To: design team
Subject: kick-off, crop-sprayer airframe

We sell airframes by catalogue to spraying contractors and small workshops that finish their own aircraft. They want the frame of a four-rotor crop sprayer with a 10 litre tank, delivered with pump, flow meter, flight controller and wiring. They add drive units, propellers, battery and nozzles. Plan for 2,000 a year.

**Loads**
- Payload 10 kg, take-off mass 28 kg. The frame with our equipment may weigh 8.5 kg.
- Each rotor may pull up with 154 N as a proof load.
- It must survive a landing at twice its take-off weight on one side only.

**What it must fit**
- Drive units clamp onto a round 40 mm seat. They turn two-blade 34 inch propellers at 2,500 to 3,300 rpm in hover. Leave at least 100 mm between neighbouring propeller circles.
- The battery is 44.4 V, 5.5 kg and 180 x 200 x 110 mm. It gives 78 A in hover and 150 A for seconds.
- A forward radar bolts on by six M4 screws: three pairs, 70, 80 and 70 mm apart, in rows 24 mm apart.
- Nozzle lines are two 8 mm hoses, which need 3 L/min together.

**Use**
- Before drive units are fitted, the frame must pack into 750 x 750 x 700 mm. One person does this by hand, without tools or loose parts.
- The tank is filled in the field with the battery in place, through a mouth at least 75 mm wide. It must still feed the pump at 10 degrees nose-down.
- Everything meets crop chemicals, dust, sun and the washing hose. The electronics need IP65.
- Customers repair these aircraft themselves, so a bent or broken part must come off with ordinary keys.

**Cost**
Making one kit, with our bought equipment and with tooling spread over three years, should cost no more than 600 euros.

Processes and suppliers are open.

---

**1. What the rotors ask of the arms**

Neighbouring 864 mm propellers with a 100 mm gap need rotor axes 964 mm apart, or 682 mm from the centre. I take 700 mm, which leaves 126 mm. Each tube runs on to 738 mm to give the drive clamp its seat. Hover takes 28 x 9.81 / 4 = 69 N a rotor. The 154 N proof load sizes the arms.

**2. Packing without loose parts**

Plug-in arms would pack smallest, but they leave four loose pieces and four leads to unplug. So each arm folds sideways about a vertical pin and lies along the body.

The hinge stands 335 mm out. Neighbouring hinges are then 474 mm apart and the outer arm is 403 mm long, so it fits between them. At 300 mm the spacing would be 424 mm against an arm of 438 mm, which would run into its neighbour.

The bare arm stops at 142 degrees. With a drive unit it snaps onto a springy rest at 137. Two friction washers under 800 N hold 2 x 0.4 x 800 N x 6.6 mm = 4.2 N m, so a folded arm does not swing while the frame is carried.

**3. A lock that takes up its own wear**

The hinge passes 154 x 0.365 = 56 N m, and any play there shows at the rotor. An over-centre lever is quicker, but needs resetting as plastic wears. I use a threaded sleeve round the joint.

- A half-round nose on the inner arm and a tongue on the outer arm together enclose the tube.
- The sleeve's cone, 1 mm of radius in 8 mm of length, wedges both onto the tube like a collet.
- The thread is 49 x 4 mm and 20 mm long, so five turns free it, and the sleeve then slides clear of the nose. Its lead angle of about 1.5 degrees locks itself.
- About 3 mm of travel remains for wear, or 0.75 mm on the cone's diameter.

**4. Aluminium arms**

Carbon tube would save about 0.5 kg over four arms (181 mm² x 626 mm each, at 2.7 against 1.6 g/cm³). The mass limit can bear that and the cost aim cannot easily bear carbon, so the arms are 6061-T6 tube, 40 x 1.5 mm.

At the body's socket the moment is 154 x 0.529 = 81 N m. Over 1,683 mm³ that is 48 MPa. At the 8 mm holes near the hinge, 63 N m on a net 1,240 mm³ gives 51 MPa, and about three times that, 153 MPa, at the holes' edges. Yield is about 240 MPa.

**5. One body as structure and dry box**

Two plates with tube clamps would carry the arms, but would need a separate sealed box. At 2,000 a year one moulding in PA6-GF30 does both.

- Each arm sits 73 mm deep in a socket, so its end reactions stay near 1.3 kN.
- Four M4 screws per arm, two above and two below, draw the socket onto the tube.
- A closed frame of 2.6 mm girders, nearly the full height of the body, joins the four sockets.

**6. Battery between body and tank**

On top of the canopy, the battery would make a 2 mm cover carry 5.5 kg, and it would have to come off before the electronics could be reached. It therefore lies on a plate on the tank, under the body, with 132 mm of height, and slides out past the nose.

The filler stands on a spout behind the body. Its cap clears the canopy's tail by 16 mm, and the mouth is 89 mm wide.

**7. A tank that empties nose-down**

The front floor falls 24 mm in 89 mm toward the sump, or 15 degrees, so 5 remain at 10 degrees nose-down. Blow moulding needs a dearer tool. Rotational moulding in HDPE suits the volume and closes the wall round 21 blind M4 inserts, including the radar's six. Its two-part mould cannot free a thread, so the two necks are moulded separately and welded on.

Liquid passes a strainer, the flow meter and the pump. At 3 L/min it moves at 1.0 m/s in the 8 mm bore.

**8. Legs that can be replaced**

Four 20 x 1.5 mm aluminium legs lean 20 degrees and stand on skids 576 mm apart. Slit collars with pinch bolts hold every fitting, so the tubes need no holes and a bent one can be changed.

On one skid each leg takes 2 x 28 x 9.81 / 2 = 275 N. At the upper socket's mouth the lever is 161 mm: 44 N m over 375 mm³ is 118 MPa. The two inboard screws of each socket then pull about 750 N each on their inserts.

**9. Current, vibration and spray**

- Battery wires are AWG6 and end at 160 A terminals on a heavy-copper board. Each arm has AWG12 for 19 A, with slack inside the tube for the fold.
- The controller stands on foam on a 5 mm phenolic deck. Blade passing reaches 3,300 / 60 x 2 = 110 Hz; I estimate the deck's first mode at 160 Hz.
- Foam gaskets close canopy and hatch. O-rings seal the canopy screws, rubber plugs the leads, and a membrane vent evens out pressure.

**Making**

- Body, hinge parts and leg fittings: injection moulded PA6-GF30; the springy arm rests are plain PA6. The body needs a slide for each socket. The knuckle is moulded over its arm tube. The lock sleeve's bore and thread are turned.
- Arms, legs and skids: sawn tube, anodised.
- Tank: rotationally moulded HDPE, openings routed; necks injection moulded.
- Canopy, hatch cover and arm tags: moulded ASA. Caps: moulded PP with turned threads.
- Pivot pins: cold headed, thread rolled, ground.
- Battery plate: laser cut. Deck: routed. Gaskets and foam pads: die-cut. Power board: four-layer FR4. Lead seals and skid caps: compression moulded rubber. Cap tether: die-cut rubber.
- Bought: pump, meter, avionics, plugs, hoses, bushes, springs, inserts and screws.

**Assembly and service**

1. Press inserts and vent into the body.
2. Set the rivet nuts in the inner arms and screw the hinge bases on; push these arms home and screw them fast.
3. Pin the outer arms and run the sleeves on.
4. Fit leg sockets, legs, plug holder, upper rungs, tank clamps, lower rungs and skids, in that order, since the legs' fittings slide on from below.
5. Weld the necks to the tank, fit plate and pump, lift it between the legs, screw it to the clamps and add the caps.
6. Fit the board, leads and seals, then the deck and avionics.
7. Close hatch and canopy.

Eight screws open the canopy. The battery plug isolates everything.

**Check against the brief**

- 10 litres, 10 kg: estimated 11.2 L to the brim; to be measured.
- Mass 8.5 kg: the budget is 6.8 kg, but summed pieces and wires come nearer 7.4 kg; to be weighed. With battery and payload, that leaves about 5 kg of the 28 for drive units and nozzles.
- Proof lift: missed at the hinge; the tubes hold; the body's sockets and girders are still to be worked out. The blend between hinge nose and lugs is the weak spot, at an estimated 95 MPa against about 110 for moist nylon, and the knuckle's closed ring is highly loaded too; both to be tested. A broken arm brings the aircraft down, and 110 / 95 leaves a margin of 1.16 where aircraft structures carry 1.5. So before release blend and lugs must be thickened until they see no more than moist nylon's strength at the heat of a black hinge in the sun, divided by 1.5, which is less than the 110 / 1.5 = 73 MPa at room temperature, and the ring worked out to the same limit, which may cost a wider sleeve. The model doesn't have this yet.
- One-sided landing: the legs hold; sockets, inserts and skids to be tested, once the bending of the sockets' 4 mm flanges under those 750 N has been worked out.
- 40 mm seat and propeller gap: met, 126 mm.
- Packed size: met, 612 x 657 x 616 mm over the filler's tether. By hand: met. No loose parts: not shown, since only O-ring drag keeps a released sleeve on a bare tube; try this by shaking a packed frame, and if a sleeve slips, the tube's tip needs a stop.
- Battery room: met, a plate of 198 x 236 mm with 132 mm above it. Current: the terminals are rated 160 A and the plug 150 A, which covers the peak but leaves the plug no margin, so its maker must confirm how long it bears 150 A; board heating to be tested. No fuse lies before the drives, so battery protection is the buyer's, and the catalogue must say so.
- Radar pattern: met, M4 pairs 70, 80 and 70 mm apart in rows 24 mm apart.
- Filler: met, 89 mm, with the arms open. Folded, an arm lies above it.
- Nose-down feed: met by the floor's slope; the residue is to be measured.
- Two 8 mm nozzle lines: met by the tee's two 8 mm push-in branches. 3 L/min: the pump is rated 5; to be tested with nozzles.
- Deck vibration, IP65 and resistance to crop chemicals and sun: to be tested.
- Repair with ordinary keys: met for arms, hinge bases, legs and tank. Rivets in a hinge base would have to be drilled out, so four M4 screws hold it, in rivet nuts above and below, as at the arm's root. The nuts leave 40 - 2 x 11.1 = 17.8 mm for the lead's plug, which is 12 mm high. A knuckle is changed with its tube, and a neck with the tank.
- Cost: not costed, so the 600 euros stay open; pieces, bought equipment and tooling over 6,000 kits must be priced before release. Aluminium arms, the rotationally moulded tank and fittings repeated four times serve it.

design.py (build123d, millimetres) builds the pieces and their assembly, and ends with product, the parts list, where each made piece names the folder of its shop programs. Its other words: bodies: what moves as one, the first standing still; joins: how the copies of a body hold; joints: a tree, each at 0 in the pose drawn; after: joints that move first; holds_by: the pair that keeps a setting, or hand, or load; stops: copies that meet at the end of a range; order: each copy with the way it comes from, and how far; show: about six seconds of the product at work; comes_out: pulls right out; slings: cloth or cord fast to two bodies; carries: the load of its use; yearly: how many are made in a year; spec: the ratings, loads, sizes and flows of such a product; tools: tool points with their payload; harnesses: wires and cables with their ends, holds and runs, cut to length. Part 1 of 3:

FILE: design.py
"""The nose points to -y."""

import functools
import math

from build123d import *


DRAFT = 1  # degrees, on mouldings
RIB_DRAFT = 0.65
CLEAR_M3, CLEAR_M4, CLEAR_M5 = 3.4, 4.5, 5.3
WASHER_M4, WASHER_M5 = (9, 4.3, 0.8), (15, 5.3, 1.2)  # ISO 7089 and ISO 7093: outside, bore, thickness
NUT_D, NUT_HEAD, NUT_HEAD_T, NUT_COLLAR, NUT_NECK, NUT_FOLD = 6, 9, 0.8, 8.1, 4.7, 1.2  # M4 blind rivet nuts as set
INSERT_M3, INSERT_M4 = (4, 6), (5, 8)  # heat-set inserts: hole, length
PITCH, THREAD_DEPTH, THREAD_FLANK, THREAD_RELIEF = 4, 2, 15, 7  # trapezoidal thread of the arm locks, the necks and the caps
THREAD_CREST, THREAD_FLOOR = 1.4, 1.6  # width of the male crest and of the female groove's floor
THREAD_CHAMFER = 1.6  # length of the run-out at each end of an inside thread
THREAD_LAP = 0.45  # by which a groove's section stands past the crest

# Arms
ARM_Z = 533
ARM_ANGLES = (45, 135, 225, 315)
ARM_TIP = 738
ROTOR_R = 700
HINGE_R = 335
TUBE_D, TUBE_BORE, TUBE_CHAMFER = 40, 37, 0.4  # the tube end is the seat of a standard 40 mm drive unit
SEAT_D = TUBE_D + 0.1
SEAT_RELIEFS, ROOT_RELIEFS = ((39, 141, 219, 321), 56), ((0, 180), 131)  # middles and width, in degrees, between the lands of the stub's two seats
STUB_ROOT, ROOT_SCREWS = 98, (110, 140)
ROOT_NUT_GRIP, ROOT_NUT_THREAD = 1.9, 7
DRIVE_PLUG, PLUG_PARK = (16, 12, 20), 14  # the lead's plug, and how far inside the tube's mouth it is parked
DRIVE_PINS = ((4.3, 3.6, -1.5), (1.2, 1.5, 3.5))  # diameter, x, y of its power and its signal pair
TIP_FOAM_T, TIP_FOAM_GRIP = 12, 1
TAG_R, TAG_W, TAG_T, TAG_ARC = 252, 14, 1, 116

# Fold hinge: x along the arm from the pivot
PIVOT_Y = -29
FOLD = 142  # the bare tube meets the neighbouring hinge base; a drive unit snaps onto the arm rest at 137
STUB_END = -12
TUBE_START, LIP_END, LIP_BORE = 2, 7, 34.6  # the knuckle wraps round the tube's sawn end and lines its mouth
BASE_D, BASE_START, BASE_FACE = 46, -72, 10
WINDOW_X, TIE_REACH = -10, 25
LUG_R, LUG_IN, LUG_OUT, LUG_HEEL = 9, 20.5, 25, -24
LUG_POCKETS, LUG_POCKET_DEPTH = ([(-21, -5.5), (-10.5, -5.5), (-5.5, -20), (-9.5, -25), (-21, -9)], [(-7, -5.5), (6.5, -5.5), (6.2, -22), (-1.5, -21)]), 2.5
NOSE_BLEND = 10  # radius by which the nose's edges run into the lugs, where the arm's moment passes
POST_X, POST_Y, POST_H, POST_W = 3, 27, 22, 12
LOCK_D, LOCK_LENGTH, LOCK_PLAY, LOCK_TURNS = 49, 20, 0.2, 12
SLEEVE_D, SLEEVE_START, SLEEVE_L, SLEEVE_FLUTES = 55, 13, 62, 24  # tight on its cone, the sleeve has 3 mm of travel left for scatter, swelling and wear
SLEEVE_GRIP, SLEEVE_NECK_D, SLEEVE_NECK_L = 41, 50, 10
KNUCKLE_D, TONGUE_D, SLEEVE_FIT = 45, 44.9, 0.3  # the sleeve runs freely over the moulded nose and tongue, and grips by its cone alone
CONE_START, NOSE_END, CONE_D, KNUCKLE_END = 48, 56, 43, 66
CONE = ((KNUCKLE_D / 2, CONE_START), (CONE_D / 2, NOSE_END))  # radius, x: here the sleeve wedges nose and tongue onto the tube, as a collet
BRAKE_CORD, BRAKE_GROOVE, BRAKE_Z = 1.5, (2, 1.3), 59.5  # an O-ring in the sleeve drags on the tube, so that the sleeve can't shake loose
BARREL_D, BARREL_HALF, TONGUE_START, TONGUE_WAIST = 17, 19.5, -7.5, 10.5
BARREL_WEBS = ([(2.2, -28), (7, -28), (10, -23.5), (10, -11), (7.2, -11), (7.2, -23.5), (5, -23.5), (5, -11), (2.2, -11)],
               [(-7, -28), (-4, -28), (-4, -11), (-7, -11)])
BARREL_CORE = (-4.4, 1.2, -23, -15)  # x and y of the coring between barrel and tongue
PIN_D, PIN_FIT, PIN_HEAD_D, PIN_HEAD_H, PIN_THREAD, PIN_TAIL = 6, 0.04, 11, 4, 5, 11
PIN_SOCKET, PIN_SOCKET_DEPTH, PIN_PITCH = 4, 2.5, 0.8
PIN_BLANK = PIN_THREAD - 0.65 * PIN_PITCH
PIN_SHANK = 2 * LUG_OUT
BUSH_D, BUSH_L, BUSH_GRIP = 8, 8, 0.04
FRICTION_WASHER = (18, 6.4, LUG_IN - BARREL_HALF)  # at 800 N two hold 4.2 N m, the weight of a folded arm with its drive unit
DISC_D, DISC_BORE, DISC_T, DISC_H = 15, 5.2, 0.7, 0.84  # two disc springs in series, each pressed from 1.25 high to 800 N
GROMMET_HOLE, GROMMET_BORE, GROMMET_D, GROMMET_LIP = 30, 24, 37, 2.2  # it keeps the lead off the stub's end
HINGE_SCREWS = (-56, -29)
BASE_PAD_END, BASE_PAD_W = -22, 14  # flats above and below, for the screws and the bungs
BUNG_X, BUNG_HOLE, BUNG_Z, BUNG_ANGLES = -42, 8, 23.5, (0, 180)
KEYS, KEY_HOLE = ((20, 90), (40, 90), (61, 90), (61, 270)), 5  # x, angle of the holes in the tube's sides that key the knuckle
REST_T, REST_SCREW_Z, REST_HOLE = 4.5, 16, 3.2
REST_FINGER = ((44, -25.5, 3.6), (57, -21.5, 3), (64, -24, 2))  # y, top, thickness: hollow, catch and lead-in for drive clamps of 45 to 52

# Body: z from the plane of the arms
PLAN = ((55, -167), (138, -84), (130, -26), (138, 84), (55, 167))  # right half of the rim
RIM_Z, CREASE_Z, FLOOR_Z = 29, -8, -40
BODY_LEVELS = ((FLOOR_Z, 6, 2.4, 14), (CREASE_Z, 1.3, 1.3, 1.3), (RIM_Z, 0, 0, 0))  # z; ends, corners and sides drawn in
BODY_WALL = 3
RIB_T, RIB_Z, RING_Z = 1.5, 14, -20
RIB_X, BAY_Y, RING_Y = 27, 86, (113, 138)
GIRDER_X, GIRDER_Z, GIRDER_T = 108, 27, 2.6  # a closed frame of full height takes the four arms' moments
COLLAR_R, COLLAR_D = 171, 50
TUNNEL_D, TUNNEL_END, TUNNEL_RIB = 47, 151, 124
ROOT_SEAT, ROOT_BOSS = 25, 10
GRILLE_PITCH, GRILLE_RIBS = 9, 7
VENT_Y, VENT_Z, VENT_HOLE = -22, -4, 4
CANOPY_SCREWS = [(sx * x, sy * y) for x, y in ((49, 151), (126, 75)) for sx in (1, -1) for sy in (1, -1)]
CANOPY_BOSS_Z, CANOPY_SEAT_Z = 37.5, 40
RING_BORE, RING_CORD, RING_GROOVE = 5, 1.5, (2, 1.15)  # an O-ring seals each canopy screw
DECK_SCREWS = [(x, y) for x in (RIB_X, -RIB_X) for y in (BAY_Y, -BAY_Y)]
DECK_Z, DECK_T = 31, 5  # stiff enough to keep the controller's first mode above the rotors' speed and their blade passing in hover
DECK_PLAN = ((36, -94), (78, -36), (78, 36), (36, 94))
DECK_WINDOW, DECK_WINDOW_Y = (40, 22), 62
BOARD_SIZE, BOARD_T, BOARD_Z, BOARD_CORNER = (120, 124), 2, -26, 10
BOARD_SCREWS, BOARD_HOLE = [(x, y) for x in (50, -50) for y in (52, -52)], 3.2
ARM_SOCKET_R, ARM_SIGNAL_SPOTS = 40, [(24, 52), (-24, 52), (-24, -52), (24, -52)]  # sockets on the board
BATTERY_ROWS = (-30, -8)  # y of the plus and the minus wire, each with its terminal and its seal
TERMINAL_SPOTS = [(46, y) for y in BATTERY_ROWS]
TERMINAL_W, TERMINAL_H, TERMINAL_PITCH, TERMINAL_ROWS, TERMINAL_HOLE = 10, 6.5, 2.54, 4, 1.5  # press-fit power terminal M5
TERMINAL_PIN = 1.13  # square; its corners cut into the hole's plating
CABLE_LUG_W, CABLE_LUG_T, CABLE_LUG_REACH, CABLE_LUG_D, LOCK_RING = 12, 2, 24, 7.5, (9.2, 5.1, 1.2)
PUMP_SPOT, FLOW_SPOT, CONTROL_SPOT, MODULE_SPOT = (-50, 10), (-50, -10), (0, -52), (-5, 52)
VOLTS, DRIVE_AMPS, PUMP_AMPS, MODULE_AMPS = 44.4, 19, 1.4, 0.2  # in loaded hover
HATCH, HATCH_R = (100, 90), 12
COVER_SCREWS = [(62, 35), (62, -35), (-62, 35), (-62, -35), (0, 57), (0, -57)]
COVER_T = 2.5
GASKET_T, GASKET_GAP = 3, 2  # foam, free and squeezed
POWER_PORTS, PUMP_PORT = [(96, y) for y in BATTERY_ROWS], (-96, 22)
BATTERY_SEAL, LEAD_SEAL, SPRAY_SEAL = (15, 6.4, 0.5), (22, 8.8, 0.9), (13, 4.2, 0.5)  # hole in the wall, which passes the lead's plug or lug; bore, squeeze

# Canopy
CANOPY_WALL = 2
SKIRT_Z, SKIRT_LOW_Z, SKIRT_RAMP = 26, -2, (138, 169)
ROOF_HALF, ROOF_KNOTS = 150, [0, 25, 54, 74, 90, 102, 114, 132, 150]
ROOF = ((-180, 104, 35, 35, 35, 34, 33), (-120, 100, 61, 57, 57, 49, 43), (-60, 96, 78, 72, 76, 59, 48), (0, 90, 83, 77, 82, 61, 49),
        (60, 80, 77, 71, 73, 55, 42), (120, 68, 60, 56, 56, 47, 39), (180, 56, 36, 36, 36, 34, 33))  # y, x of the ridge; heights of crown, valley, ridge, its foot, eaves

# Landing gear
SKID_X, SKID_Z, SKID_SPAN = 288, 14, 488
LEG_Y, LEAN = 66, 20
LEG_D, LEG_WALL, SKID_D, SKID_WALL = 20, 1.5, 18, 1
RUNG_Z, RUNG_COLLAR, RUNG_W, RUNG_H = (146, 349), 24, 10, 18
RUNG_WINDOW, RUNG_WINDOWS, RUNG_PITCH = (4.6, 20), 4, 22
FITTING_D = 25.4
SLIT, EAR_W, EAR_REACH, PINCH_R = 2, 10, 21, 16.5  # every collar is slit, and a bolt through its ears draws it onto the tube
TEE_L, TEE_H, TEE_BOLT, LEG_FOOT = 40, 38, 15.5, 11
FLANGE_T = 4
SOCKET_L, SOCKET_BOLT, SOCKET_STOP = 38, 31, 6
SOCKET_SCREWS = [(x, y) for x in (-24.5, -2) for y in (20, -20)]
CLAMP_Z, CLAMP_L, CLAMP_BOLT = 331, 17, 11
CLAMP_SCREWS, CLAMP_SLOT = [(-33, 15), (-33, -15)], 8
CAP_D, CAP_L, CAP_END = 28, 56, 4
CAP_GRIP, CAP_RIBS = 0.5, 6
HOLDER_Z, HOLDER_SEAT = 432, 13
PLUG_SIZE, PLUG_POLE = (16, 36, 33), 8
PLUG_SCREWS = (8, -8)  # between the poles
PLUG_X = HOLDER_SEAT + 0.4 + PLUG_SIZE[0] / 2
HOLDER_TOP = PLUG_X + PLUG_SIZE[0] / 2 + 2.5

# Tank: z from its widest girth
TANK_Z, TANK_WALL, TANK_EDGE, TANK_BLEND = 312, 3, 6, 1.5
TANK_TOP, TANK_BROW, TANK_BED, TANK_BELLY = 60, 50, 38, -76
CHIN, CHEEK, FLANK, HIP, TAIL = (55, -174, -46), (130, -165, 0), (160, -132, 0), (160, 138, 0), (122, 182, 0)
KEEL, HEEL = (88, -104, TANK_BELLY), (0, 176, TANK_BELLY)
SUMP_Y, SUMP_Z, SUMP_HALF = 20, -100, 35  # the floor falls to the outlet from all sides, by 15 degrees from the nose
SUMP_FRONT, SUMP_REAR = ((SUMP_HALF, SUMP_Y + s * SUMP_HALF, SUMP_Z) for s in (-1, 1))
SHOULDER_X = 142
FACETS = ((CHIN, CHEEK, (0, -174, -46)), (CHEEK, FLANK, (SHOULDER_X, -124, TANK_TOP)), (FLANK, HIP, (SHOULDER_X, 0, TANK_TOP)),
          (HIP, TAIL, (SHOULDER_X, 124, TANK_TOP)), (TAIL, (0, 182, 0), (0, 172, TANK_TOP)), (FLANK, HIP, KEEL),
          (CHIN, (0, -174, -46), KEEL), (CHIN, CHEEK, KEEL), (CHEEK, FLANK, KEEL),
          (HIP, TAIL, (88, 130, TANK_BELLY)), (TAIL, (0, 182, 0), HEEL),
          (KEEL, (0, *KEEL[1:]), SUMP_FRONT), (KEEL, SUMP_FRONT, SUMP_REAR), (HEEL, SUMP_REAR, (0, *SUMP_REAR[1:])))  # three corners of each facet of the right half
BED_X, BED_END, BROW_Y = 102, 136, -105
NOTCH_X, NOTCH_W = 128, 52
LEDGE_Z = CLAMP_Z - FLANGE_T - TANK_Z
FRONT_SLOPE = math.atan2(CHEEK[1] - CHIN[1], CHEEK[2] - CHIN[2])
RADAR_DEPTH = 8
RADAR_PAD = Plane((0, CHEEK[1], 0), x_dir=(1, 0, 0), z_dir=(0, -math.cos(FRONT_SLOPE), math.sin(FRONT_SLOPE))).offset(-RADAR_DEPTH)
RADAR_HOLES = [(s * x, h) for x, h in ((35, -35), (40, -11), (35, 13)) for s in (1, -1)]
FILLER_Y, SNOUT_R, SNOUT_TOP = 249, 66, 43
FILLER_D, FILLER_TOP = 100, 83
FILLER_CAP_D, FILLER_CAP_H, FILLER_GRIP_H, LID_T = 124, 36, 19, 2.5
OUTLET_D, OUTLET_END = 54, -120
CAP_THREAD, CAP_PLAY = 13.5, 0.4
NECK_TURNS, NECK_WALL, NECK_FLANGE, NECK_SPIGOT = 4, 3.5, (5, 3), 6  # flange: reach, thickness; the spigot is so much smaller than the thread
PORT_D, PORT_PITCH, PORT_H = 16.66, 1.337, 14  # G3/8 port
LINER_T, LINER_GAP, CAP_GROOVE = 4, 2.7, -4.5  # the caps' foam gaskets, free and squeezed, and where their groove begins
LINER_W, BREATHER_HOLE = 8, 12
TETHER_W, TETHER_T, TETHER_Z, TETHER_FOOT = 14, 2, 12, 22
TETHER_TOP, TETHER_BOW, TETHER_KNEE, TETHER_BACK = 74, 26, 6, 65  # its bow is the slack for lifting the cap off
TETHER_RING, TETHER_EYE = 26, 14
TANK_NUT_FLATS, TANK_NUT_L, TANK_NUT_THREAD = 8, 10, 8.6  # blind mould-in insert M4
TANK_NUT_WAIST = (6.8, -5, -7)  # diameter, from, to
PLATE_X, PLATE_Y, PLATE_T, PLATE_TAB = 99, (-104, 132), 2, -126
PLATE_TAIL = (10, 150)  # the rear screw stands on this tab, in a niche behind the battery's stop
PLATE_SCREWS = [(0, -115), (0, 143)]
STRAP_ROWS, STRAP_SLOT = (-62, 12, 86), (42, 3)
STRAP_WAY = (184, 46, 4)  # grooves in the tank, in which the battery straps pass under the plate

# Spray pump and avionics
PUMP_RUN = 58  # up the rear slope of the floor
PUMP_FEET = [(x, y) for x in (29, -29) for y in (33, -44)]
PUMP_FOOT_T, PUMP_PORT_X, PUMP_AXIS = 3, 47, -28
HOSE_D, HOSE_BORE, HOSE_GRIP, PUSH_IN_D = 12, 8, 23, 21
METER_L, METER_GAP, TEE_REACH, TEE_SPAN, ELBOW_DROP, ELBOW_REACH = 56, 6, 13, 22, 18, 30
CONTROLLER, POWER_MODULE, RECEIVER, SIDE_UNIT_X, PAD_T = (48, 72.6, 22.8), (34.4, 53.4, 14.5), (30, 46, 13), 55, 3
CONTROLLER_SOCKETS = {"signals": (0, 8), "supply": (15, 4), "radio": (-15, 3)}  # JST GH: x, pins

CUT = Mode.SUBTRACT
ALONG_X = Plane.YZ
LEVEL = Plane.XY.rotated((0, LEAN, 0))  # the horizontal, as a leg sees it


def slope(degrees):
    return math.tan(math.radians(degrees))


def up_leg(z):
    """Distance along a leg from the skid's axis to the height z."""
    return (z - SKID_Z) / math.cos(math.radians(LEAN))


LEG_TOP = up_leg(ARM_Z + FLOOR_Z)
LEG_L = round(LEG_TOP - SOCKET_STOP - LEG_FOOT)
LEG_END = LEG_FOOT + LEG_L - LEG_TOP  # in its socket
SKID_L = SKID_SPAN - 2 * CAP_END
STUB_L = HINGE_R + STUB_END - STUB_ROOT
TUBE_L = ARM_TIP - HINGE_R - TUBE_START

BODY = Pos(0, 0, ARM_Z)
ARMS = [BODY * Rot(0, 0, angle) for angle in ARM_ANGLES]
HINGES = [arm * Pos(HINGE_R, 0, 0) for arm in ARMS]
SLEEVE = Pos(SLEEVE_START, 0, 0) * Rot(0, 90, 180)
LADDERS = [Rot(0, 0, angle) * Pos(SKID_X, 0, SKID_Z) * Rot(0, -LEAN, 0) for angle in (0, 180)]
LEGS = [ladder * Pos(0, y, 0) for ladder in LADDERS for y in (-LEG_Y, LEG_Y)]
SOCKETS = [leg * Pos(0, 0, LEG_TOP) for leg in LEGS]
CLAMPS = [leg * Pos(0, 0, up_leg(CLAMP_Z)) for leg in LEGS]
SOCKET_SPOTS = [socket * LEVEL.location * Pos(x, y) for socket in SOCKETS for x, y in SOCKET_SCREWS]
CLAMP_SPOTS = [clamp * LEVEL.location * Pos(x, y) for clamp in CLAMPS for x, y in CLAMP_SCREWS]
HOLDER = LEGS[0] * Pos(0, 0, up_leg(HOLDER_Z))
TANK = Pos(0, 0, TANK_Z)
FLIP, OUTWARD = Rot(180, 0, 0), Rot(0, 90, 0)
SOCKET_PINCH = Pos(-PINCH_R, 0, -SOCKET_BOLT) * Rot(90, 0, 0)  # the middle of each pinch bolt in its fitting, z toward the head
CLAMP_PINCH = Pos(0, -PINCH_R, -CLAMP_BOLT) * OUTWARD
HOLDER_PINCH = Pos(-PINCH_R, 0, 0) * Rot(90, 0, 0)
RUNG_PINCHES = [Pos(0, s * (LEG_Y - PINCH_R), 0) * OUTWARD for s in (-1, 1)]
TEE_PINCHES = [Pos(0, s * PINCH_R, TEE_BOLT) * OUTWARD for s in (-1, 1)]
FILLER = TANK * Pos(0, FILLER_Y, FILLER_TOP)
OUTLET = TANK * Pos(0, SUMP_Y, OUTLET_END) * FLIP
REAR_FALL = math.degrees(math.atan2(HEEL[2] - SUMP_Z, HEEL[1] - SUMP_REAR[1]))
PUMP_SEAT = Pos(0, *SUMP_REAR[1:]) * Rot(REAR_FALL, 0, 0) * Pos(0, PUMP_RUN) * Rot(0, 0, 180)
PUMP = TANK * PUMP_SEAT
DECK = BODY * Pos(0, 0, DECK_Z + DECK_T)
TETHER_Y = SNOUT_R - (TETHER_FOOT - TANK_NUT_FLATS) * slope(DRAFT)
TETHER_DROP = FILLER_TOP + TETHER_Z - TETHER_FOOT
TETHER_SLANT = (TETHER_TOP + TETHER_BOW - TETHER_Y - (TETHER_BOW + TETHER_T + TETHER_KNEE) * (1 - math.cos(math.radians(TETHER_BACK)))) / math.sin(math.radians(TETHER_BACK))
TETHER_LEG = (TETHER_DROP - TETHER_BOW - (TETHER_BOW + TETHER_T + TETHER_KNEE) * math.sin(math.radians(TETHER_BACK))
              - TETHER_SLANT * math.cos(math.radians(TETHER_BACK)))
ROOT_AXES = [Pos(x, 0, 0) * Rot(angle, 0, 0) for angle in (0, 180) for x in ROOT_SCREWS]  # in the arm's frame: two screws from above, two from below
HINGE_AXES = [Pos(x, 0, 0) * Rot(angle, 0, 0) for angle in (0, 180) for x in HINGE_SCREWS]  # likewise, in the hinge's frame
TANK_NUTS = {  # in the tank's frame, z out of the wall
    "plate": [Pos(x, y, TANK_BED) for x, y in PLATE_SCREWS],
    "clamp": [Pos(spot.position.X, spot.position.Y, LEDGE_Z) for spot in CLAMP_SPOTS],
    "pump": [PUMP_SEAT * Pos(x, y) * FLIP for x, y in PUMP_FEET],
    "radar": [RADAR_PAD.location * Pos(x, y) * Rot(0, 0, 30) for x, y in RADAR_HOLES],
    "tether": [Pos(0, FILLER_Y + TETHER_Y, TETHER_FOOT) * Rot(-90, 0, 30)],
}
TANK_NUT_SPOTS = [spot for spots in TANK_NUTS.values() for spot in spots]


# Sketches and features that several pieces share

def outline(points, plane=Plane.XY, radius=0):
    with BuildSketch(plane) as sketch:
        Polygon(*points, align=None)
        if radius:
            fillet(sketch.vertices(), radius)
    return sketch.sketch


def rectangle(x0, x1, y0, y1, plane=Plane.XY, radius=0):
    return outline([(x0, y0), (x1, y0), (x1, y1), (x0, y1)], plane, radius)


def centred(size, grow=0, plane=Plane.XY, radius=0):
    x, y = size[0] / 2 + grow, size[1] / 2 + grow
    return rectangle(-x, x, -y, y, plane, radius)


def level(z):
    return Plane.XY.offset(z)


def facing(origin, way=(0, 0, 1)):
    return Plane(origin, z_dir=way)


def upright(points):
    return [facing((x, y, 0)) for x, y in points]


def turned(profile, plane=Plane.XY, mode=Mode.ADD, arc=360):
    """Revolves (radius, height) points about the plane's normal; a list of planes makes a pattern."""
    with BuildPart() as feature:
        revolve(outline(profile, Plane.XZ), Axis.Z, arc)
    add([feature.part.moved(each.location) for each in (plane if isinstance(plane, list) else [plane])], mode=mode)


def post(d, start, end, plane=Plane.XY, draft=0, mode=Mode.ADD):
    """A round boss along the plane's normal, d across at its start and narrowing toward its end."""
    turned([(0, start), (d / 2, start), (d / 2 - abs(end - start) * slope(draft), end), (0, end)], plane, mode)


def bore(d, start, end, plane=Plane.XY, draft=0):
    post(d, start, end, plane, draft, CUT)


def tube(outside, inside, start, end, plane=Plane.XY, mode=Mode.ADD):
    turned([(inside / 2, start), (outside / 2, start), (outside / 2, end), (inside / 2, end)], plane, mode)


def seat(d, mouth, end, plane=Plane.XY, lead=0.6):
    """A parallel bore with a lead-in chamfer at its mouth."""
    way = math.copysign(1, end - mouth)
    turned([(0, mouth), (d / 2 + lead, mouth), (d / 2, mouth + way * lead), (d / 2, end), (0, end)], plane, CUT)


def reamed(d, mouth, end, drilled, plane=Plane.XY, draft=DRAFT):
    """A seat that is cored under size, with draft and its lead-in, and reamed or bored after moulding."""
    way, under = math.copysign(1, end - mouth), d / 2 - 0.2
    if drilled:
        seat(d, mouth, end, plane)
    else:
        turned([(0, mouth), (d / 2 + 0.6, mouth), (under, mouth + way * 0.8), (under - abs(end - mouth) * slope(draft), end), (0, end)], plane, CUT)


def tube_seat(d, reliefs, mouth, end, planes):
    """The moulded seat of an arm stub: parallel lands hold the tube, and the reliefs between them have draft"""
    (middles, arc), radius = reliefs, d / 2 + 0.15
    with BuildPart() as room:
        post(d, mouth, end, Plane.XY.rotated((0, 0, middles[0])))
        turned([(radius - 2, mouth), (radius + abs(end - mouth) * slope(RIB_DRAFT), mouth), (radius, end), (radius - 2, end)],
               [Plane.XY.rotated((0, 0, middle - arc / 2)) for middle in middles], arc=arc)
    add([room.part.moved(plane.location) for plane in planes], mode=CUT)


def thread_turns(radius, width, turns, share=1, flank=THREAD_FLANK):
    """Turns of the thread about z, of that width at that radius; turn 0 starts on +x at z = 0."""
    depth = THREAD_DEPTH + THREAD_LAP
    foot = width / 2 + depth * slope(flank)
    with BuildPart() as turn:
        with BuildLine():
            Helix(PITCH, share * PITCH, radius)
        with BuildSketch(Plane.XZ):
            Polygon((radius, -width / 2), (radius, width / 2), (radius - depth, foot), (radius - depth, -foot), align=None)
        sweep(is_frenet=True)
    return [turn.part.moved(Pos(0, 0, k * PITCH)) for k in turns]


def male_grooves(d, turns, share=1):
    """The grooves between the ridges of a thread that is d across its crests."""
    return thread_turns(d / 2 + THREAD_LAP + 0.05, PITCH - THREAD_CREST + 2 * THREAD_LAP * slope(THREAD_FLANK), turns, share, -THREAD_FLANK)


def female_thread(d, start, end):
    """Cuts the groove from start to end along z, d across its floor, and the relief behind it."""
    run_out, back = end - THREAD_CHAMFER, end + THREAD_RELIEF
    turned([(0, run_out), (d / 2 - THREAD_DEPTH - 0.5, run_out), (d / 2 + 0.1, end), (d / 2 + 0.1, back), (0, back)], mode=CUT)
    for turn in thread_turns(d / 2, THREAD_FLOOR, range(math.floor(start / PITCH - 0.5), math.ceil(end / PITCH + 0.5))):
        add(turn, mode=CUT)


def rib(a, b, root, tip, thickness=RIB_T):
    """An upright rib from a to b, of that thickness at its tip."""
    run = Vector(*b) - Vector(*a)
    ends = ((root, thickness / 2 + abs(tip - root) * slope(RIB_DRAFT)), (tip, thickness / 2))
    loft([rectangle(0, run.length, -half, half, Plane((*a, z), x_dir=run)) for z, half in ends], ruled=True)


def mirrored(half):
    return [*half, *[(-x, y) for x, y in reversed(half)]]


def plan(z, ends, corners=None, sides=None):
    """The body's outline at z, with its ends, corner faces and sides drawn in from the rim."""
    corners, sides = (ends if inset is None else inset for inset in (corners, sides))
    rim = [Vector(*point) for point in mirrored(PLAN)]
    lines = []
    for a, b, inset in zip(rim, rim[1:] + rim[:1], (corners, sides, sides, corners, ends) * 2):
        out = Vector(b.Y - a.Y, a.X - b.X).normalized()
        lines.append((out.X, out.Y, out.dot(a) - inset))
    crossings = [((c * q - r * b) / (a * q - p * b), (a * r - p * c) / (a * q - p * b)) for (a, b, c), (p, q, r) in zip(lines, lines[1:] + lines[:1])]
    return outline(crossings, level(z))


# Body

def body_skin(inset, floor=0, over=0):
    """The tub as a solid, drawn in by inset, with its floor raised and its top carried on."""
    low, crease, rim = BODY_LEVELS
    share = floor / (CREASE_Z - FLOOR_Z)
    levels = ([a + (b - a) * share for a, b in zip(low, crease)], crease, (rim[0] + over, *rim[1:]))
    with BuildPart() as skin:
        loft([plan(z, *(side + inset for side in sides)) for z, *sides in levels], ruled=True)
    return skin.part


def arm_tunnel():
    """The housing of one arm socket inside the tub, with its end wall"""
    radius, foot = TUNNEL_D / 2, FLOOR_Z + 1
    with BuildPart() as tunnel:
        with BuildSketch(ALONG_X.offset(STUB_ROOT - 5)):
            with BuildLine():
                Polyline((radius, 0), (radius - foot * slope(DRAFT), foot), (-radius + foot * slope(DRAFT), foot), (-radius, 0))
                ThreePointArc((-radius, 0), (0, radius), (radius, 0))
            make_face()
        extrude(amount=COLLAR_R - STUB_ROOT)
        split(bisect_by=facing((STUB_ROOT - BODY_WALL, 0, 0), (1, 0, -slope(RIB_DRAFT))))
    return tunnel.part


def tunnel_pockets():
    """The coring under one arm socket, round its 3.5 mm floor, its screws' bosses and a cross rib that ties in the leg's boss"""
    with BuildPart() as pockets:
        for start, end in ((STUB_ROOT, TUNNEL_RIB - 1.1), (TUNNEL_RIB + 1.1, TUNNEL_END)):
            extrude(rectangle(start, end, -22.1, 22.1, level(FLOOR_Z - 1), 1.5), 29, taper=DRAFT)
        bore(TUNNEL_D, STUB_ROOT - 5, COLLAR_R, ALONG_X)
        for x in ROOT_SCREWS:
            bore(ROOT_BOSS, -TUNNEL_D / 2 + 2, -ROOT_SEAT, facing((x, 0, 0)), DRAFT)
    return pockets.part


def nut_keyways(end, parallel, mouth):
    """The ways in which the heads of a stub's rivet nuts slide home; they clock the stub, and back the heads"""
    size = (NUT_HEAD + 0.4, TUBE_D + 2 * NUT_HEAD_T)
    with BuildPart() as ways:
        loft([centred(size, grow, ALONG_X.offset(x)) for x, grow in ((end, 0), (parallel, 0), (mouth, 0.4))], ruled=True)
    return ways.part


def body_web():
    """The web of ribs round the electronics bay"""
    foot, boss_y = FLOOR_Z + 1, LEG_Y - SOCKET_SCREWS[0][1]
    with BuildPart() as web:
        rib((0, BAY_Y), (GIRDER_X + 1, BAY_Y), foot, GIRDER_Z, GIRDER_T)
        rib((GIRDER_X, 0), (GIRDER_X, BAY_Y + 1), foot, GIRDER_Z, GIRDER_T)
        rib((GIRDER_X, boss_y), (140, boss_y), foot, GIRDER_Z - 1)
        for y in RING_Y:
            rib((0, y), (y - 30.5, y), foot, RING_Z)
        for x in (0, RIB_X):
            rib((x, BAY_Y), (x, 170), foot, RIB_Z)
        rib((SOCKET_SPOTS[0].position.X, boss_y), (GIRDER_X, boss_y), foot, foot + 10, 2.2)
        for x, y in CANOPY_SCREWS[::4]:
            rib((x, y), (x, y * 1.2) if y > x else (x * 1.2, y), foot, RIM_Z - 3, 2.2)
        mirror(about=Plane.YZ)
        mirror(about=Plane.XZ)
    return web.part


def vent_seat():
    """The vent's place on the right side wall, with z out of the wall."""
    waist, rear = (Vector(*point, RIM_Z) for point in PLAN[2:4])
    run = (rear - waist).normalized()
    out, up = Vector(run.Y, -run.X), Vector(0, 0, 1)
    lean = BODY_LEVELS[1][3] / (RIM_Z - CREASE_Z)
    return facing(waist + run * ((VENT_Y - waist.Y) / run.Y) - (out * lean + up) * (RIM_Z - VENT_Z), out - up * lean)


def make_body(drilled=True):
    foot = FLOOR_Z + 1
    towers = ((upright(CANOPY_SCREWS), CANOPY_BOSS_Z, 9.8), (upright(DECK_SCREWS), DECK_Z, 8.4))
    leg_spots = [facing((spot.position.X, spot.position.Y, FLOOR_Z)) for spot in SOCKET_SPOTS]
    axes = [ALONG_X.rotated((0, 0, angle)) for angle in ARM_ANGLES]
    root_spots = [facing(axis.z_dir * x) for axis in axes for x in ROOT_SCREWS]
    with BuildPart() as inside:
        add(body_web())
        with PolarLocations(0, 4, ARM_ANGLES[0]):
            add(arm_tunnel())
        for spots, top, d in towers:
            post(d + 2 * (top - foot) * slope(DRAFT), foot, top, spots, DRAFT)
        post(ROOT_BOSS, TUNNEL_D / 2 - 2, ROOT_SEAT, root_spots, DRAFT)
        post(8.6, foot, BOARD_Z, upright(BOARD_SCREWS), DRAFT)
        post(8.6, foot, FLOOR_Z + 9.5, upright(COVER_SCREWS), DRAFT)
        post(10.4, 1, 11.5, leg_spots, DRAFT)
        add(body_skin(BODY_WALL / 2, over=12), mode=Mode.INTERSECT)
    with BuildPart() as coring:
        with PolarLocations(0, 4, ARM_ANGLES[0]):
            add(tunnel_pockets())
        turned([(1.9, 34), (5.4, 34), (5, -2), (2.4, -2)], leg_spots, CUT)
    with BuildPart() as grille_rib:
        loft([rectangle(-half, half, PLAN[-1][1] - 9, PLAN[-1][1] - back, level(z)) for z, half, back in ((FLOOR_Z, 1.6, 2.6), (CREASE_Z - 2, 2.2, 1.8))], ruled=True)
    with BuildPart() as body:
        add(body_skin(0))
        with GridLocations(GRILLE_PITCH, 0, GRILLE_RIBS, 1), PolarLocations(0, 2):
            add(grille_rib.part)
        add(body_skin(BODY_WALL, BODY_WALL, 1), mode=CUT)
        add(inside.part)
        add(coring.part, mode=CUT)
        turned([(0, 155), (COLLAR_D / 2, 155), (COLLAR_D / 2 - 1, COLLAR_R - 1), (COLLAR_D / 2 - 2, COLLAR_R), (0, COLLAR_R)], axes)
        tube_seat(TUBE_D, ROOT_RELIEFS, COLLAR_R, STUB_ROOT, axes)  # a push fit; the screws draw roof and floor onto the stub
        with PolarLocations(0, 4, ARM_ANGLES[0]):
            add(nut_keyways(STUB_ROOT, ROOT_SCREWS[1] + ROOT_BOSS / 2, COLLAR_R), mode=CUT)
        bore(LEAD_SEAL[0], STUB_ROOT + 1, STUB_ROOT - 4, axes)
        bore(CLEAR_M4, ROOT_SEAT, -ROOT_SEAT - 1, root_spots)
        for spots, top, _ in towers:
            bore(INSERT_M3[0], top, top - 8, spots)
            bore(7, FLOOR_Z, top - 10, spots, DRAFT)
        bore(INSERT_M3[0], BOARD_Z, FLOOR_Z + BODY_WALL, upright(BOARD_SCREWS))
        bore(INSERT_M3[0], FLOOR_Z, FLOOR_Z + 7.5, upright(COVER_SCREWS))
        bore(INSERT_M4[0], 0, 9.5, leg_spots)
        extrude(centred(HATCH, 0, level(FLOOR_Z), HATCH_R), BODY_WALL, mode=CUT)
        for ports, seal in ((POWER_PORTS, BATTERY_SEAL), ([PUMP_PORT], SPRAY_SEAL)):
            bore(seal[0], FLOOR_Z, FLOOR_Z + BODY_WALL, upright(ports))
        if drilled:
            bore(VENT_HOLE, 1, -BODY_WALL - 1, vent_seat())
    return body.part


@functools.cache
def under_roof(depth):
    """All that lies more than depth under the canopy's ridged roof."""
    with BuildPart() as solid:
        for y, ridge_x, top, valley, ridge, foot, eaves in ROOF:
            row = [(0, top), (0.28 * ridge_x, 0.8 * top + 0.2 * valley), (0.6 * ridge_x, valley), (0.82 * ridge_x, (valley + ridge) / 2), (ridge_x, ridge),
                   (ridge_x + 12, 0.65 * ridge + 0.35 * foot), (ridge_x + 24, foot), ((ridge_x + 24 + ROOF_HALF) / 2, 0.25 * foot + 0.75 * eaves), (ROOF_HALF, eaves)]
            falls = [0, *((b[1] - a[1]) / (b[0] - a[0]) for a, b in zip(row, row[2:])), 0]
            half = [(x, z - depth * math.hypot(1, fall, y / 350)) for (x, z), fall in zip(row, falls)]
            crown = [(-x, z) for x, z in half[:0:-1]] + half
            with BuildSketch(Plane.XZ.offset(-y)):
                with BuildLine():
                    add(Edge.make_spline([Vector(*point) for point in crown], parameters=[-t for t in ROOF_KNOTS[:0:-1]] + ROOF_KNOTS))
                    Polyline(crown[-1], (ROOF_HALF, FLOOR_Z), (-ROOF_HALF, FLOOR_Z), crown[0])
                make_face()
        loft()
    return solid.part


def canopy_room():
    """The hollow of the canopy: a skirt round the body, a ledge on the gasket, and eight bosses"""
    ledge = RIM_Z + GASKET_GAP
    with BuildPart() as room:
        loft([plan(ledge, 2), plan(90, 4.5)], ruled=True)
        add(under_roof(CANOPY_WALL), mode=Mode.INTERSECT)
        loft([plan(SKIRT_LOW_Z - 2, -2), plan(ledge, -0.5)], ruled=True)
        turned([(0, CANOPY_BOSS_Z), (5.3, CANOPY_BOSS_Z), (5.7, 60), (0, 60)], upright(CANOPY_SCREWS), CUT)
    return room.part


def under_skirt(rise=0):
    """All that lies under the canopy's lower edge, which drops at nose and tail."""
    edge = [(SKIRT_RAMP[0], SKIRT_Z + rise), (SKIRT_RAMP[1], SKIRT_LOW_Z + rise), (300, SKIRT_LOW_Z + rise), (300, -100)]
    with BuildPart() as solid:
        extrude(outline(mirrored(edge), ALONG_X), 300, both=True)
    return solid.part


def canopy_skin():
    with BuildPart() as skin:
        loft([plan(SKIRT_LOW_Z - 1, -4.2), plan(RIM_Z + 1, -2.4), plan(90, 5)], ruled=True)
        add(under_roof(0), mode=Mode.INTERSECT)
        fillet(skin.faces().sort_by(Axis.Z)[-1].edges(), 2)
    return skin.part


def make_canopy():
    with BuildPart() as canopy:
        add(canopy_skin())
        add(canopy_room(), mode=CUT)
        add(under_skirt(), mode=CUT)
        bore(7, 60, CANOPY_SEAT_Z, upright(CANOPY_SCREWS), DRAFT)
        bore(CLEAR_M3, CANOPY_SEAT_Z, CANOPY_BOSS_Z, upright(CANOPY_SCREWS))
        tube(RING_BORE + 2 * RING_GROOVE[0], RING_BORE, CANOPY_BOSS_Z, CANOPY_BOSS_Z + RING_GROOVE[1], upright(CANOPY_SCREWS), CUT)
    return canopy.part


def make_canopy_gasket():
    with BuildPart() as gasket:
        extrude(plan(0, 0), GASKET_T)
        extrude(plan(0, BODY_WALL + 0.2), GASKET_T, mode=CUT)
    return gasket.part


def make_lower_cover():  # z = 0 on the body's underside
    under = -GASKET_GAP - COVER_T
    with BuildPart() as cover:
        extrude(centred(HATCH, 17, radius=HATCH_R + 10), under, taper=2)
        loft([centred(HATCH, grow, level(z), HATCH_R + grow) for z, grow in ((under, -1), (under - 4, -5))], ruled=True)
        extrude(centred(HATCH, 8, radius=HATCH_R + 8), -GASKET_GAP, mode=CUT)
        loft([centred(HATCH, grow, level(z), HATCH_R + grow) for z, grow in ((-GASKET_GAP, -2), (-GASKET_GAP - 4, -6))], ruled=True, mode=CUT)
        with Locations(*COVER_SCREWS):
            Hole(CLEAR_M3 / 2)
    return cover.part


def make_cover_gasket():
    with BuildPart() as gasket:
        extrude(centred(HATCH, 8, radius=HATCH_R + 8), GASKET_T)
        extrude(centred(HATCH, 3, radius=HATCH_R + 3), GASKET_T, mode=CUT)
    return gasket.part


def seal_plug(hole, inside, squeeze):  # z = 0 under the flange; it is threaded on at the bench, and comes out with its lead
    radius = hole / 2
    with BuildPart() as seal:
        turned([(inside / 2 + 0.8, 2), (radius + 1.6, 2), (radius + 2, 0), (radius + squeeze, 0), (radius + squeeze, -BODY_WALL),
                (radius + squeeze + 0.4, -BODY_WALL - 0.5), (radius - 0.4, -BODY_WALL - 2.5), (inside / 2 + 0.6, -BODY_WALL - 2.5),
                (inside / 2, -BODY_WALL), (inside / 2, 0)])
    return seal.part


def make_lead_seal():
    return seal_plug(*LEAD_SEAL)


def make_battery_seal():
    return seal_plug(*BATTERY_SEAL)


def make_spray_seal():
    return seal_plug(*SPRAY_SEAL)


def make_power_board():
    with BuildPart() as board:
        extrude(centred(BOARD_SIZE, radius=BOARD_CORNER), BOARD_T)
        with Locations(*BOARD_SCREWS):
            Hole(BOARD_HOLE / 2)
        with Locations(*TERMINAL_SPOTS), GridLocations(TERMINAL_PITCH, TERMINAL_PITCH, TERMINAL_ROWS, TERMINAL_ROWS):
            Hole(TERMINAL_HOLE / 2)
    return board.part


def make_controller_deck():
    with BuildPart() as deck:
        with BuildSketch():
            add(outline(mirrored(DECK_PLAN), radius=8))
            with Locations((0, DECK_WINDOW_Y), (0, -DECK_WINDOW_Y)):
                SlotOverall(*DECK_WINDOW, mode=CUT)
        extrude(amount=DECK_T)
        with Locations(*DECK_SCREWS):
            Hole(CLEAR_M3 / 2)
    return deck.part


def make_damping_pad():
    with BuildPart() as pad:
        extrude(centred(CONTROLLER, -2, radius=4), PAD_T)
    return pad.part


# Arms

def round_arm(x, angle):
    """A plane on the arm's axis at x whose normal points outward, at that angle from the top."""
    return Plane(Pos(x, 0, 0) * Rot(angle, 0, 0))


def sawn_tube(buried, free):
    """Arm tubing along x; the end away from the hinge is chamfered inside and out."""
    outside, inside, back = TUBE_D / 2, TUBE_BORE / 2, free - math.copysign(TUBE_CHAMFER, free - buried)
    turned([(inside, buried), (outside, buried), (outside, back), (outside - TUBE_CHAMFER, free), (inside + TUBE_CHAMFER, free), (inside, back)],
           ALONG_X.rotated((45, 0, 0)))


def make_arm_stub():
    pivot = HINGE_R - STUB_ROOT
    with BuildPart() as stub:
        sawn_tube(STUB_L, 0)
        bore(NUT_D, 0, TUBE_D, [Plane(Pos(-STUB_ROOT, 0, 0) * axis) for axis in ROOT_AXES])
        bore(NUT_D, 0, TUBE_D, [Plane(Pos(pivot, 0, 0) * axis) for axis in HINGE_AXES])
        bore(BUNG_HOLE, 10, TUBE_D, [round_arm(pivot + BUNG_X, angle) for angle in BUNG_ANGLES])
    return stub.part


def make_arm_tube():
    with BuildPart() as arm:
        sawn_tube(0, TUBE_L)
        bore(KEY_HOLE, 10, TUBE_D, [round_arm(x - TUBE_START, angle) for x, angle in KEYS])
    return arm.part


def make_tip_foam():  # it parks the lead's plug in the tube's mouth
    with BuildPart() as foam:
        post(TUBE_BORE + TIP_FOAM_GRIP, 0, TIP_FOAM_T)
        extrude(centred(DRIVE_PLUG, -TIP_FOAM_GRIP / 2, radius=3), TIP_FOAM_T, mode=CUT)
    return foam.part


def make_arm_tag():
    half = TUBE_D / 2 * math.sin(math.radians(TAG_ARC / 2))
    with BuildPart() as tag:
        tube(TUBE_D + 2 * TAG_T, TUBE_D, -TAG_W / 2, TAG_W / 2, ALONG_X)
        extrude(rectangle(-TAG_W, TAG_W, -half, half), TUBE_D, mode=Mode.INTERSECT)
    return tag.part


def on_cone(radius):
    """Where along the arm the lock's cone has that radius."""
    return CONE_START + (KNUCKLE_D - 2 * radius) * (NOSE_END - CONE_START) / (KNUCKLE_D - CONE_D)


def lug_outline(z):
    with BuildSketch(level(z)) as lug:
        with BuildLine():
            eye = CenterArc((0, PIVOT_Y), LUG_R, 215, 143)
            Polyline(eye @ 1, (BASE_FACE - 0.5, 0), (LUG_HEEL, 0), (LUG_HEEL + 0.3, -10), eye @ 0)
        make_face()
    return lug.sketch


def make_hinge_base(drilled=True):
    pivot, nose = facing((0, PIVOT_Y, 0)), KNUCKLE_D / 2
    bungs = [round_arm(BUNG_X, angle) for angle in BUNG_ANGLES]
    washer_edge = PIVOT_Y + FRICTION_WASHER[0] / 2 - 2  # the springs draw the lugs parallel
    with BuildPart() as ridges:  # half turns, their ends relieved toward the parting
        tube(LOCK_D, KNUCKLE_D - 1, BASE_FACE, BASE_FACE + LOCK_LENGTH, ALONG_X)
        for turn in male_grooves(LOCK_D, range(-1, LOCK_LENGTH // PITCH), 0.5):
            add(turn.moved(SLEEVE * Rot(0, 0, 180)), mode=CUT)
        extrude(outline([(2, -nose - 0.2), (30, -nose + 2), (30, nose - 2), (2, nose + 0.2)], ALONG_X), NOSE_END, mode=Mode.INTERSECT)
    with BuildPart() as base:
        turned([(0, BASE_START), (BASE_D / 2 - 1, BASE_START), (BASE_D / 2, BASE_START + 1), (BASE_D / 2, BASE_FACE - 2), (0, BASE_FACE - 2)], ALONG_X)
        extrude(rectangle(WINDOW_X - 3.5, WINDOW_X + 1, -LUG_IN - 2, LUG_IN + 2, Plane.XZ), TIE_REACH, taper=DRAFT)  # tie between the lugs
        for s in (1, -1):
            extrude(lug_outline(s * LUG_OUT), s * (LUG_IN - 0.5 - LUG_OUT))
        with BuildPart():  # blends between nose and lugs
            with BuildSketch() as blend:
                add(lug_outline(0))
                add(rectangle(0, NOSE_END, 0, 1))
                fillet(blend.vertices().sort_by_distance((BASE_FACE, 0, 0))[0], NOSE_BLEND)
            extrude(amount=LUG_OUT, both=True)
            turned([(0, 0), (nose, 0), (nose, NOSE_END), (0, NOSE_END)], ALONG_X.rotated((90, 0, 0)), Mode.INTERSECT, 180)
        window = [(y, WINDOW_X + y * slope(RIB_DRAFT), LUG_IN - (y - washer_edge) * slope(RIB_DRAFT)) for y in (0, -40)]
        loft([rectangle(x, 20, -z, z, Plane.XZ.offset(-y)) for y, x, z in window], ruled=True, mode=CUT)  # fork for the knuckle
        extrude(rectangle(POST_X - POST_W / 2, POST_X + POST_W / 2, -POST_H, POST_H, Plane.XZ), -POST_Y, taper=DRAFT)  # post of the arm rest
        turned([(0, BASE_FACE - 3), (nose, BASE_FACE - 3), *CONE, (0, NOSE_END)], ALONG_X.rotated((-90, 0, 0)), arc=180)  # half-round nose
        tube_seat(SEAT_D, SEAT_RELIEFS, BASE_START, STUB_END, [ALONG_X])
        with BuildPart(mode=CUT):  # bed of the arm tube, up to the grommet's wall
            post(TUBE_D, WINDOW_X - 1, NOSE_END, ALONG_X)
            split(bisect_by=facing((WINDOW_X, 0, 0), (1, -slope(RIB_DRAFT), 0)))
        bore(GROMMET_HOLE, STUB_END, 0, ALONG_X)
        for s in (1, -1):
            for pocket in LUG_POCKETS:
                extrude(outline(pocket, level(s * LUG_OUT), 1), -s * LUG_POCKET_DEPTH, mode=CUT)
            bore(2.4, POST_Y, POST_Y - 12.2, facing((POST_X, 0, s * REST_SCREW_Z), (0, 1, 0)))
        with BuildPart(mode=CUT):  # the post is cored down to the shell
            extrude(rectangle(POST_X - 3, POST_X + 3, -12.5, 12.5, Plane.XZ.offset(-POST_Y), 1), 10, taper=DRAFT)
            bore(BASE_D, BASE_START, BASE_FACE, ALONG_X)
        for angle in BUNG_ANGLES:
            pad = round_arm(0, angle).offset(SEAT_D / 2 + 0.5)
            extrude(rectangle(BASE_START, BASE_PAD_END, -BASE_PAD_W / 2, BASE_PAD_W / 2, pad), BUNG_Z - SEAT_D / 2 - 0.5)
        add(nut_keyways(HINGE_SCREWS[1] + NUT_HEAD / 2 + 0.5, HINGE_SCREWS[0] - NUT_HEAD / 2 - 0.5, BASE_START), mode=CUT)
        if drilled:
            seat(PIN_D, LUG_OUT, -LUG_OUT, pivot, 0.3)
            bore(BUNG_HOLE, 10, BASE_D, bungs)
            bore(CLEAR_M4, 10, BASE_D, [Plane(axis) for axis in HINGE_AXES])
        add(ridges.part)
    return base.part

def make_knuckle(drilled=True):
    pivot, radius, ring = facing((0, PIVOT_Y, 0)), TONGUE_D / 2, CONE_D / 2 - 0.1
    inside = LIP_BORE / 2
    waist = [(2 * WINDOW_X, -TONGUE_WAIST), (BASE_FACE + 1, -TONGUE_WAIST), (BASE_FACE + 2 * NOSE_BLEND, TONGUE_WAIST), (2 * WINDOW_X, TONGUE_WAIST)]
    with BuildPart() as knuckle:
        turned([(0, TONGUE_START), (radius, TONGUE_START), (radius, on_cone(radius)), CONE[1], (ring, NOSE_END + 0.5), (0, NOSE_END + 0.5)],
               ALONG_X.rotated((90, 0, 0)), arc=180)  # tongue
        extrude(outline(waist, radius=3), KNUCKLE_D, both=True, mode=CUT)  # it passes between the lugs and their blends
        turned([(0, NOSE_END + 0.5), (ring, NOSE_END + 0.5), (ring, KNUCKLE_END - 1), (ring - 0.5, KNUCKLE_END), (0, KNUCKLE_END)], ALONG_X)
        post(TUBE_D - 0.2, 0, TUBE_START, ALONG_X)
        with BuildPart():
            post(BARREL_D, 0, BARREL_HALF, pivot, DRAFT)
            for web in BARREL_WEBS:
                extrude(outline(web, radius=0.8), BARREL_HALF - 1, taper=DRAFT)
            mirror(about=Plane.XY)
        bore(TUBE_D, TUBE_START, KNUCKLE_END, ALONG_X)
        for s in (1, -1):
            reamed(BUSH_D, s * BARREL_HALF, 0, drilled, pivot)
        with BuildPart(mode=CUT):
            extrude(rectangle(*BARREL_CORE, radius=0.8), BARREL_HALF, both=True, taper=-RIB_DRAFT)
            bore(KNUCKLE_D - 2.6, TONGUE_START, BASE_FACE, ALONG_X)
        post(KEY_HOLE, 15, TUBE_D / 2 + 1, [round_arm(*key) for key in KEYS])
        bore(TUBE_BORE, TUBE_START, KNUCKLE_END, ALONG_X)
        post(TUBE_BORE, TUBE_START, LIP_END, ALONG_X)
        with BuildSketch():  # bell mouth, over which the lead bends when the arm is folded
            Polygon((TONGUE_START, 0), (LIP_END, 0), (LIP_END, inside), (TUBE_START, inside + 0.1), (-1.5, inside + 1.8),
                    (TONGUE_START + 1.2, inside + 2), (TONGUE_START, radius - 1), align=None)
            fillet(vertices().filter_by_position(Axis.X, TONGUE_START + 1, TUBE_START), 3)
        revolve(axis=Axis.X, mode=CUT)
    return knuckle.part


def sleeve_bore():
    """The bored inside of the lock sleeve, from its mouth over the cone to its lip: radius, z."""
    guide, narrow, shoulder, lip = (KNUCKLE_D + SLEEVE_FIT) / 2, CONE_D / 2, KNUCKLE_END - SLEEVE_START + 2.5, TUBE_D / 2 + 0.15
    return [(LOCK_D / 2 + 2 * LOCK_PLAY, 0), (guide, THREAD_CHAMFER), (guide, on_cone(guide) - SLEEVE_START), (narrow, NOSE_END - SLEEVE_START),
            (narrow, shoulder), (lip, shoulder + narrow - lip), (lip, SLEEVE_L)]


def make_lock_sleeve(threaded=True):
    radius, neck = SLEEVE_D / 2, SLEEVE_NECK_D / 2
    inside = sleeve_bore() if threaded else [(r - 0.1 - z * slope(RIB_DRAFT), z) for r, z in sleeve_bore()]
    with BuildPart() as flute:
        loft([rectangle(floor, radius + 1, -half, half, level(z)) for z, floor, half in ((4, radius - 0.5, 0.8), (SLEEVE_GRIP + 8, radius - 1.1, 1.4))], ruled=True)
    with BuildPart() as sleeve:
        turned([*inside, (neck - 1, SLEEVE_L), (neck - 0.2, SLEEVE_L - 0.8), (neck, SLEEVE_L - SLEEVE_NECK_L), (radius - 0.5, SLEEVE_GRIP), (radius, 0)])
        with PolarLocations(0, SLEEVE_FLUTES, 180 / SLEEVE_FLUTES):
            add(flute.part, mode=CUT)
        if threaded:  # turned, as are the caps' threads, in place of an unscrewing core
            female_thread(LOCK_D + 2 * LOCK_PLAY, 0, LOCK_LENGTH)
            bore(TUBE_D + 2 * BRAKE_GROOVE[1], BRAKE_Z - BRAKE_GROOVE[0] / 2, BRAKE_Z + BRAKE_GROOVE[0] / 2)
    return sleeve.part


def pin_profile(shank=PIN_D - PIN_FIT, thread=PIN_THREAD):
    """The pivot pin from its threaded tip to its head: radius, z."""
    head, neck, tip = PIN_HEAD_D / 2, PIN_BLANK / 2, -PIN_SHANK - PIN_TAIL
    return [(0, tip), (neck - 0.4, tip), (thread / 2, tip + 0.6), (thread / 2, -PIN_SHANK - 1.2), (neck, -PIN_SHANK - 0.9), (neck, -PIN_SHANK),
            (shank / 2, -PIN_SHANK + 1.3), (shank / 2, 0), (head, 0), (head, PIN_HEAD_H - 0.6), (head - 0.6, PIN_HEAD_H), (0, PIN_HEAD_H)]


def make_pivot_pin():
    with BuildPart() as pin:
        turned(pin_profile())
        extrude(hexagon(PIN_SOCKET, PIN_HEAD_H), -PIN_SOCKET_DEPTH, mode=CUT)  # for a 4 mm hexagon key
    return pin.part


def make_arm_rest():
    """The springy finger onto which the neighbouring arm's drive unit snaps when folded."""
    out, (_, hollow, root) = POST_Y + REST_T, REST_FINGER[0]
    with BuildPart() as rest:
        with BuildSketch(ALONG_X.offset(-POST_W / 2)) as side:
            Polygon((POST_Y, POST_H), (POST_Y, hollow - root - 1.2), *[(y, top - thick) for y, top, thick in REST_FINGER],
                    *[(y, top) for y, top, _ in reversed(REST_FINGER)], (out, hollow - 0.5), (out, POST_H), align=None)
            for y, radius in ((POST_Y, 7), (out, 3), (REST_FINGER[0][0], 15), (REST_FINGER[1][0], 5), (REST_FINGER[2][0], 0.8)):
                fillet(side.vertices().filter_by(lambda v: abs(v.X - y) < 0.01 and v.Y < 0), radius)
        extrude(amount=POST_W, taper=RIB_DRAFT)
        bore(REST_HOLE, POST_Y - 1, out + 1, [facing((0, 0, s * REST_SCREW_Z), (0, 1, 0)) for s in (1, -1)])
    return rest.part


# Landing gear: z up the leg, y along the skid

def make_leg():
    with BuildPart() as leg:
        tube(LEG_D, LEG_D - 2 * LEG_WALL, 0, LEG_L)
    return leg.part


def make_skid():
    with BuildPart() as skid:
        tube(SKID_D, SKID_D - 2 * SKID_WALL, -SKID_L / 2, SKID_L / 2, Plane.XZ)
    return skid.part


def collar(length, bolt, angle):
    """The outside of a ring round a leg under a level flange, with ears that point that way."""
    top = 9
    grow = (top + bolt) * slope(RIB_DRAFT)
    with BuildPart() as ring:
        post(FITTING_D + 2 * grow, top, -length, draft=RIB_DRAFT)
        extrude(rectangle(0, EAR_REACH + grow, -EAR_W / 2 - grow, EAR_W / 2 + grow, level(top).rotated((0, 0, angle)), 1), -top - length, taper=RIB_DRAFT)
        split(bisect_by=LEVEL, keep=Keep.BOTTOM)
    add(ring.part)


def slit(reach, mouth, end, frame):
    """Cuts a collar open along the frame's x, from the height mouth to end."""
    extrude(rectangle(0, reach, -SLIT / 2, SLIT / 2, Plane(frame).offset(mouth)), end - mouth, taper=RIB_DRAFT, mode=CUT)


def flange(corners, radius):
    """A level plate on a leaning collar; its edges follow the leg."""
    lower = Plane(Pos(0, 0, -FLANGE_T / math.cos(math.radians(LEAN))) * LEVEL.location)
    with BuildSketch(lower) as under:
        add(outline(corners, radius=radius))
        offset(amount=-0.15)
    loft([outline(corners, LEVEL, radius), under.sketch], ruled=True)


def make_leg_socket(drilled=True):
    with BuildPart() as socket:
        collar(SOCKET_L, SOCKET_BOLT, 180)
        flange([(-31, -26), (5, -26), (5, 26), (-31, 26)], 5)
        seat(LEG_D, -SOCKET_L, LEG_END)
        bore(LEG_D - 2 * LEG_WALL, 5, LEG_END, draft=DRAFT)
        slit(EAR_REACH + 2, -SOCKET_L, LEG_END - 4, Rot(0, 0, 180))
        extrude(rectangle(2 - EAR_REACH, -FITTING_D / 2, -2.5, 2.5, level(9), 1), LEG_END - 10, taper=DRAFT, mode=CUT)  # coring behind the ears
        if drilled:
            bore(CLEAR_M4, -EAR_W, EAR_W, Plane(SOCKET_PINCH))
            bore(CLEAR_M4, 0, -FLANGE_T, [Plane(LEVEL.location * Pos(x, y)) for x, y in SOCKET_SCREWS])
    return socket.part


def make_tank_clamp():
    with BuildPart() as clamp:
        collar(CLAMP_L, CLAMP_BOLT, -90)
        flange([(-41, -21), (-25, -21), (-4, -9), (-4, 9), (-25, 21), (-41, 21)], 4)
        seat(LEG_D, -CLAMP_L, 8)
        slit(EAR_REACH + 2, -CLAMP_L, 1, Rot(0, 0, -90))
        for x, y in CLAMP_SCREWS:  # slots, cored along the leg, take up the tank's scatter
            with BuildSketch(Plane(LEVEL.from_local_coords((x, y, -FLANGE_T / 2))).offset(-FLANGE_T - 1)):
                SlotOverall(CLAMP_SLOT, CLEAR_M4 + 0.2)
            extrude(amount=2 * FLANGE_T + 2, taper=DRAFT, mode=CUT)
        bore(CLEAR_M4, -EAR_W / 2 - 1, EAR_W, Plane(CLAMP_PINCH))
    return clamp.part


def make_rung():
    ends = [Rot(0, 0, angle) * Pos(0, LEG_Y) * Rot(0, 0, -90) for angle in (0, 180)]
    with BuildPart() as rung:
        extrude(centred((RUNG_W, 2 * LEG_Y)), RUNG_H / 2, both=True, taper=RIB_DRAFT)
        for s in (1, -1):
            post(FITTING_D, 0, s * RUNG_COLLAR / 2, [Plane(end) for end in ends], RIB_DRAFT)
        with BuildSketch():
            with GridLocations(0, RUNG_PITCH, 1, RUNG_WINDOWS):
                RectangleRounded(*RUNG_WINDOW, 2)
        extrude(amount=RUNG_H, both=True, taper=-DRAFT, mode=CUT)
        for end in ends:
            for s in (1, -1):
                seat(LEG_D, s * RUNG_COLLAR / 2, 0, Plane(end))
                slit(LEG_Y / 2, s * RUNG_COLLAR / 2, 0, end)
        bore(CLEAR_M3, -RUNG_W, RUNG_W, [Plane(pinch) for pinch in RUNG_PINCHES])
    return rung.part


def make_skid_tee():
    """Slit from the leg's mouth down into the skid's bore, so that two bolts draw it onto both."""
    ear = EAR_REACH - PINCH_R
    with BuildPart() as tee:
        turned([(0, -TEE_L / 2), (11.5, -TEE_L / 2), (12.2, -13), (12.2, 13), (11.5, TEE_L / 2), (0, TEE_L / 2)], Plane.XZ)
        post(FITTING_D, 0, TEE_H)
        extrude(rectangle(-EAR_REACH + 0.5, EAR_REACH - 0.5, SKID_D / 2 + 1, TEE_BOLT + ear, ALONG_X, 2), EAR_W / 2, both=True, taper=DRAFT)
        seat(LEG_D, TEE_H, LEG_FOOT)
        bore(LEG_D - 2 * LEG_WALL, LEG_FOOT, 0)
        for s in (1, -1):
            seat(SKID_D, s * TEE_L / 2, 0, Plane.XZ)
            slit(EAR_REACH + 2, TEE_H, 0, Rot(0, 0, 90 * s))
        bore(CLEAR_M3, -EAR_W, EAR_W, [Plane(pinch) for pinch in TEE_PINCHES])
    return tee.part
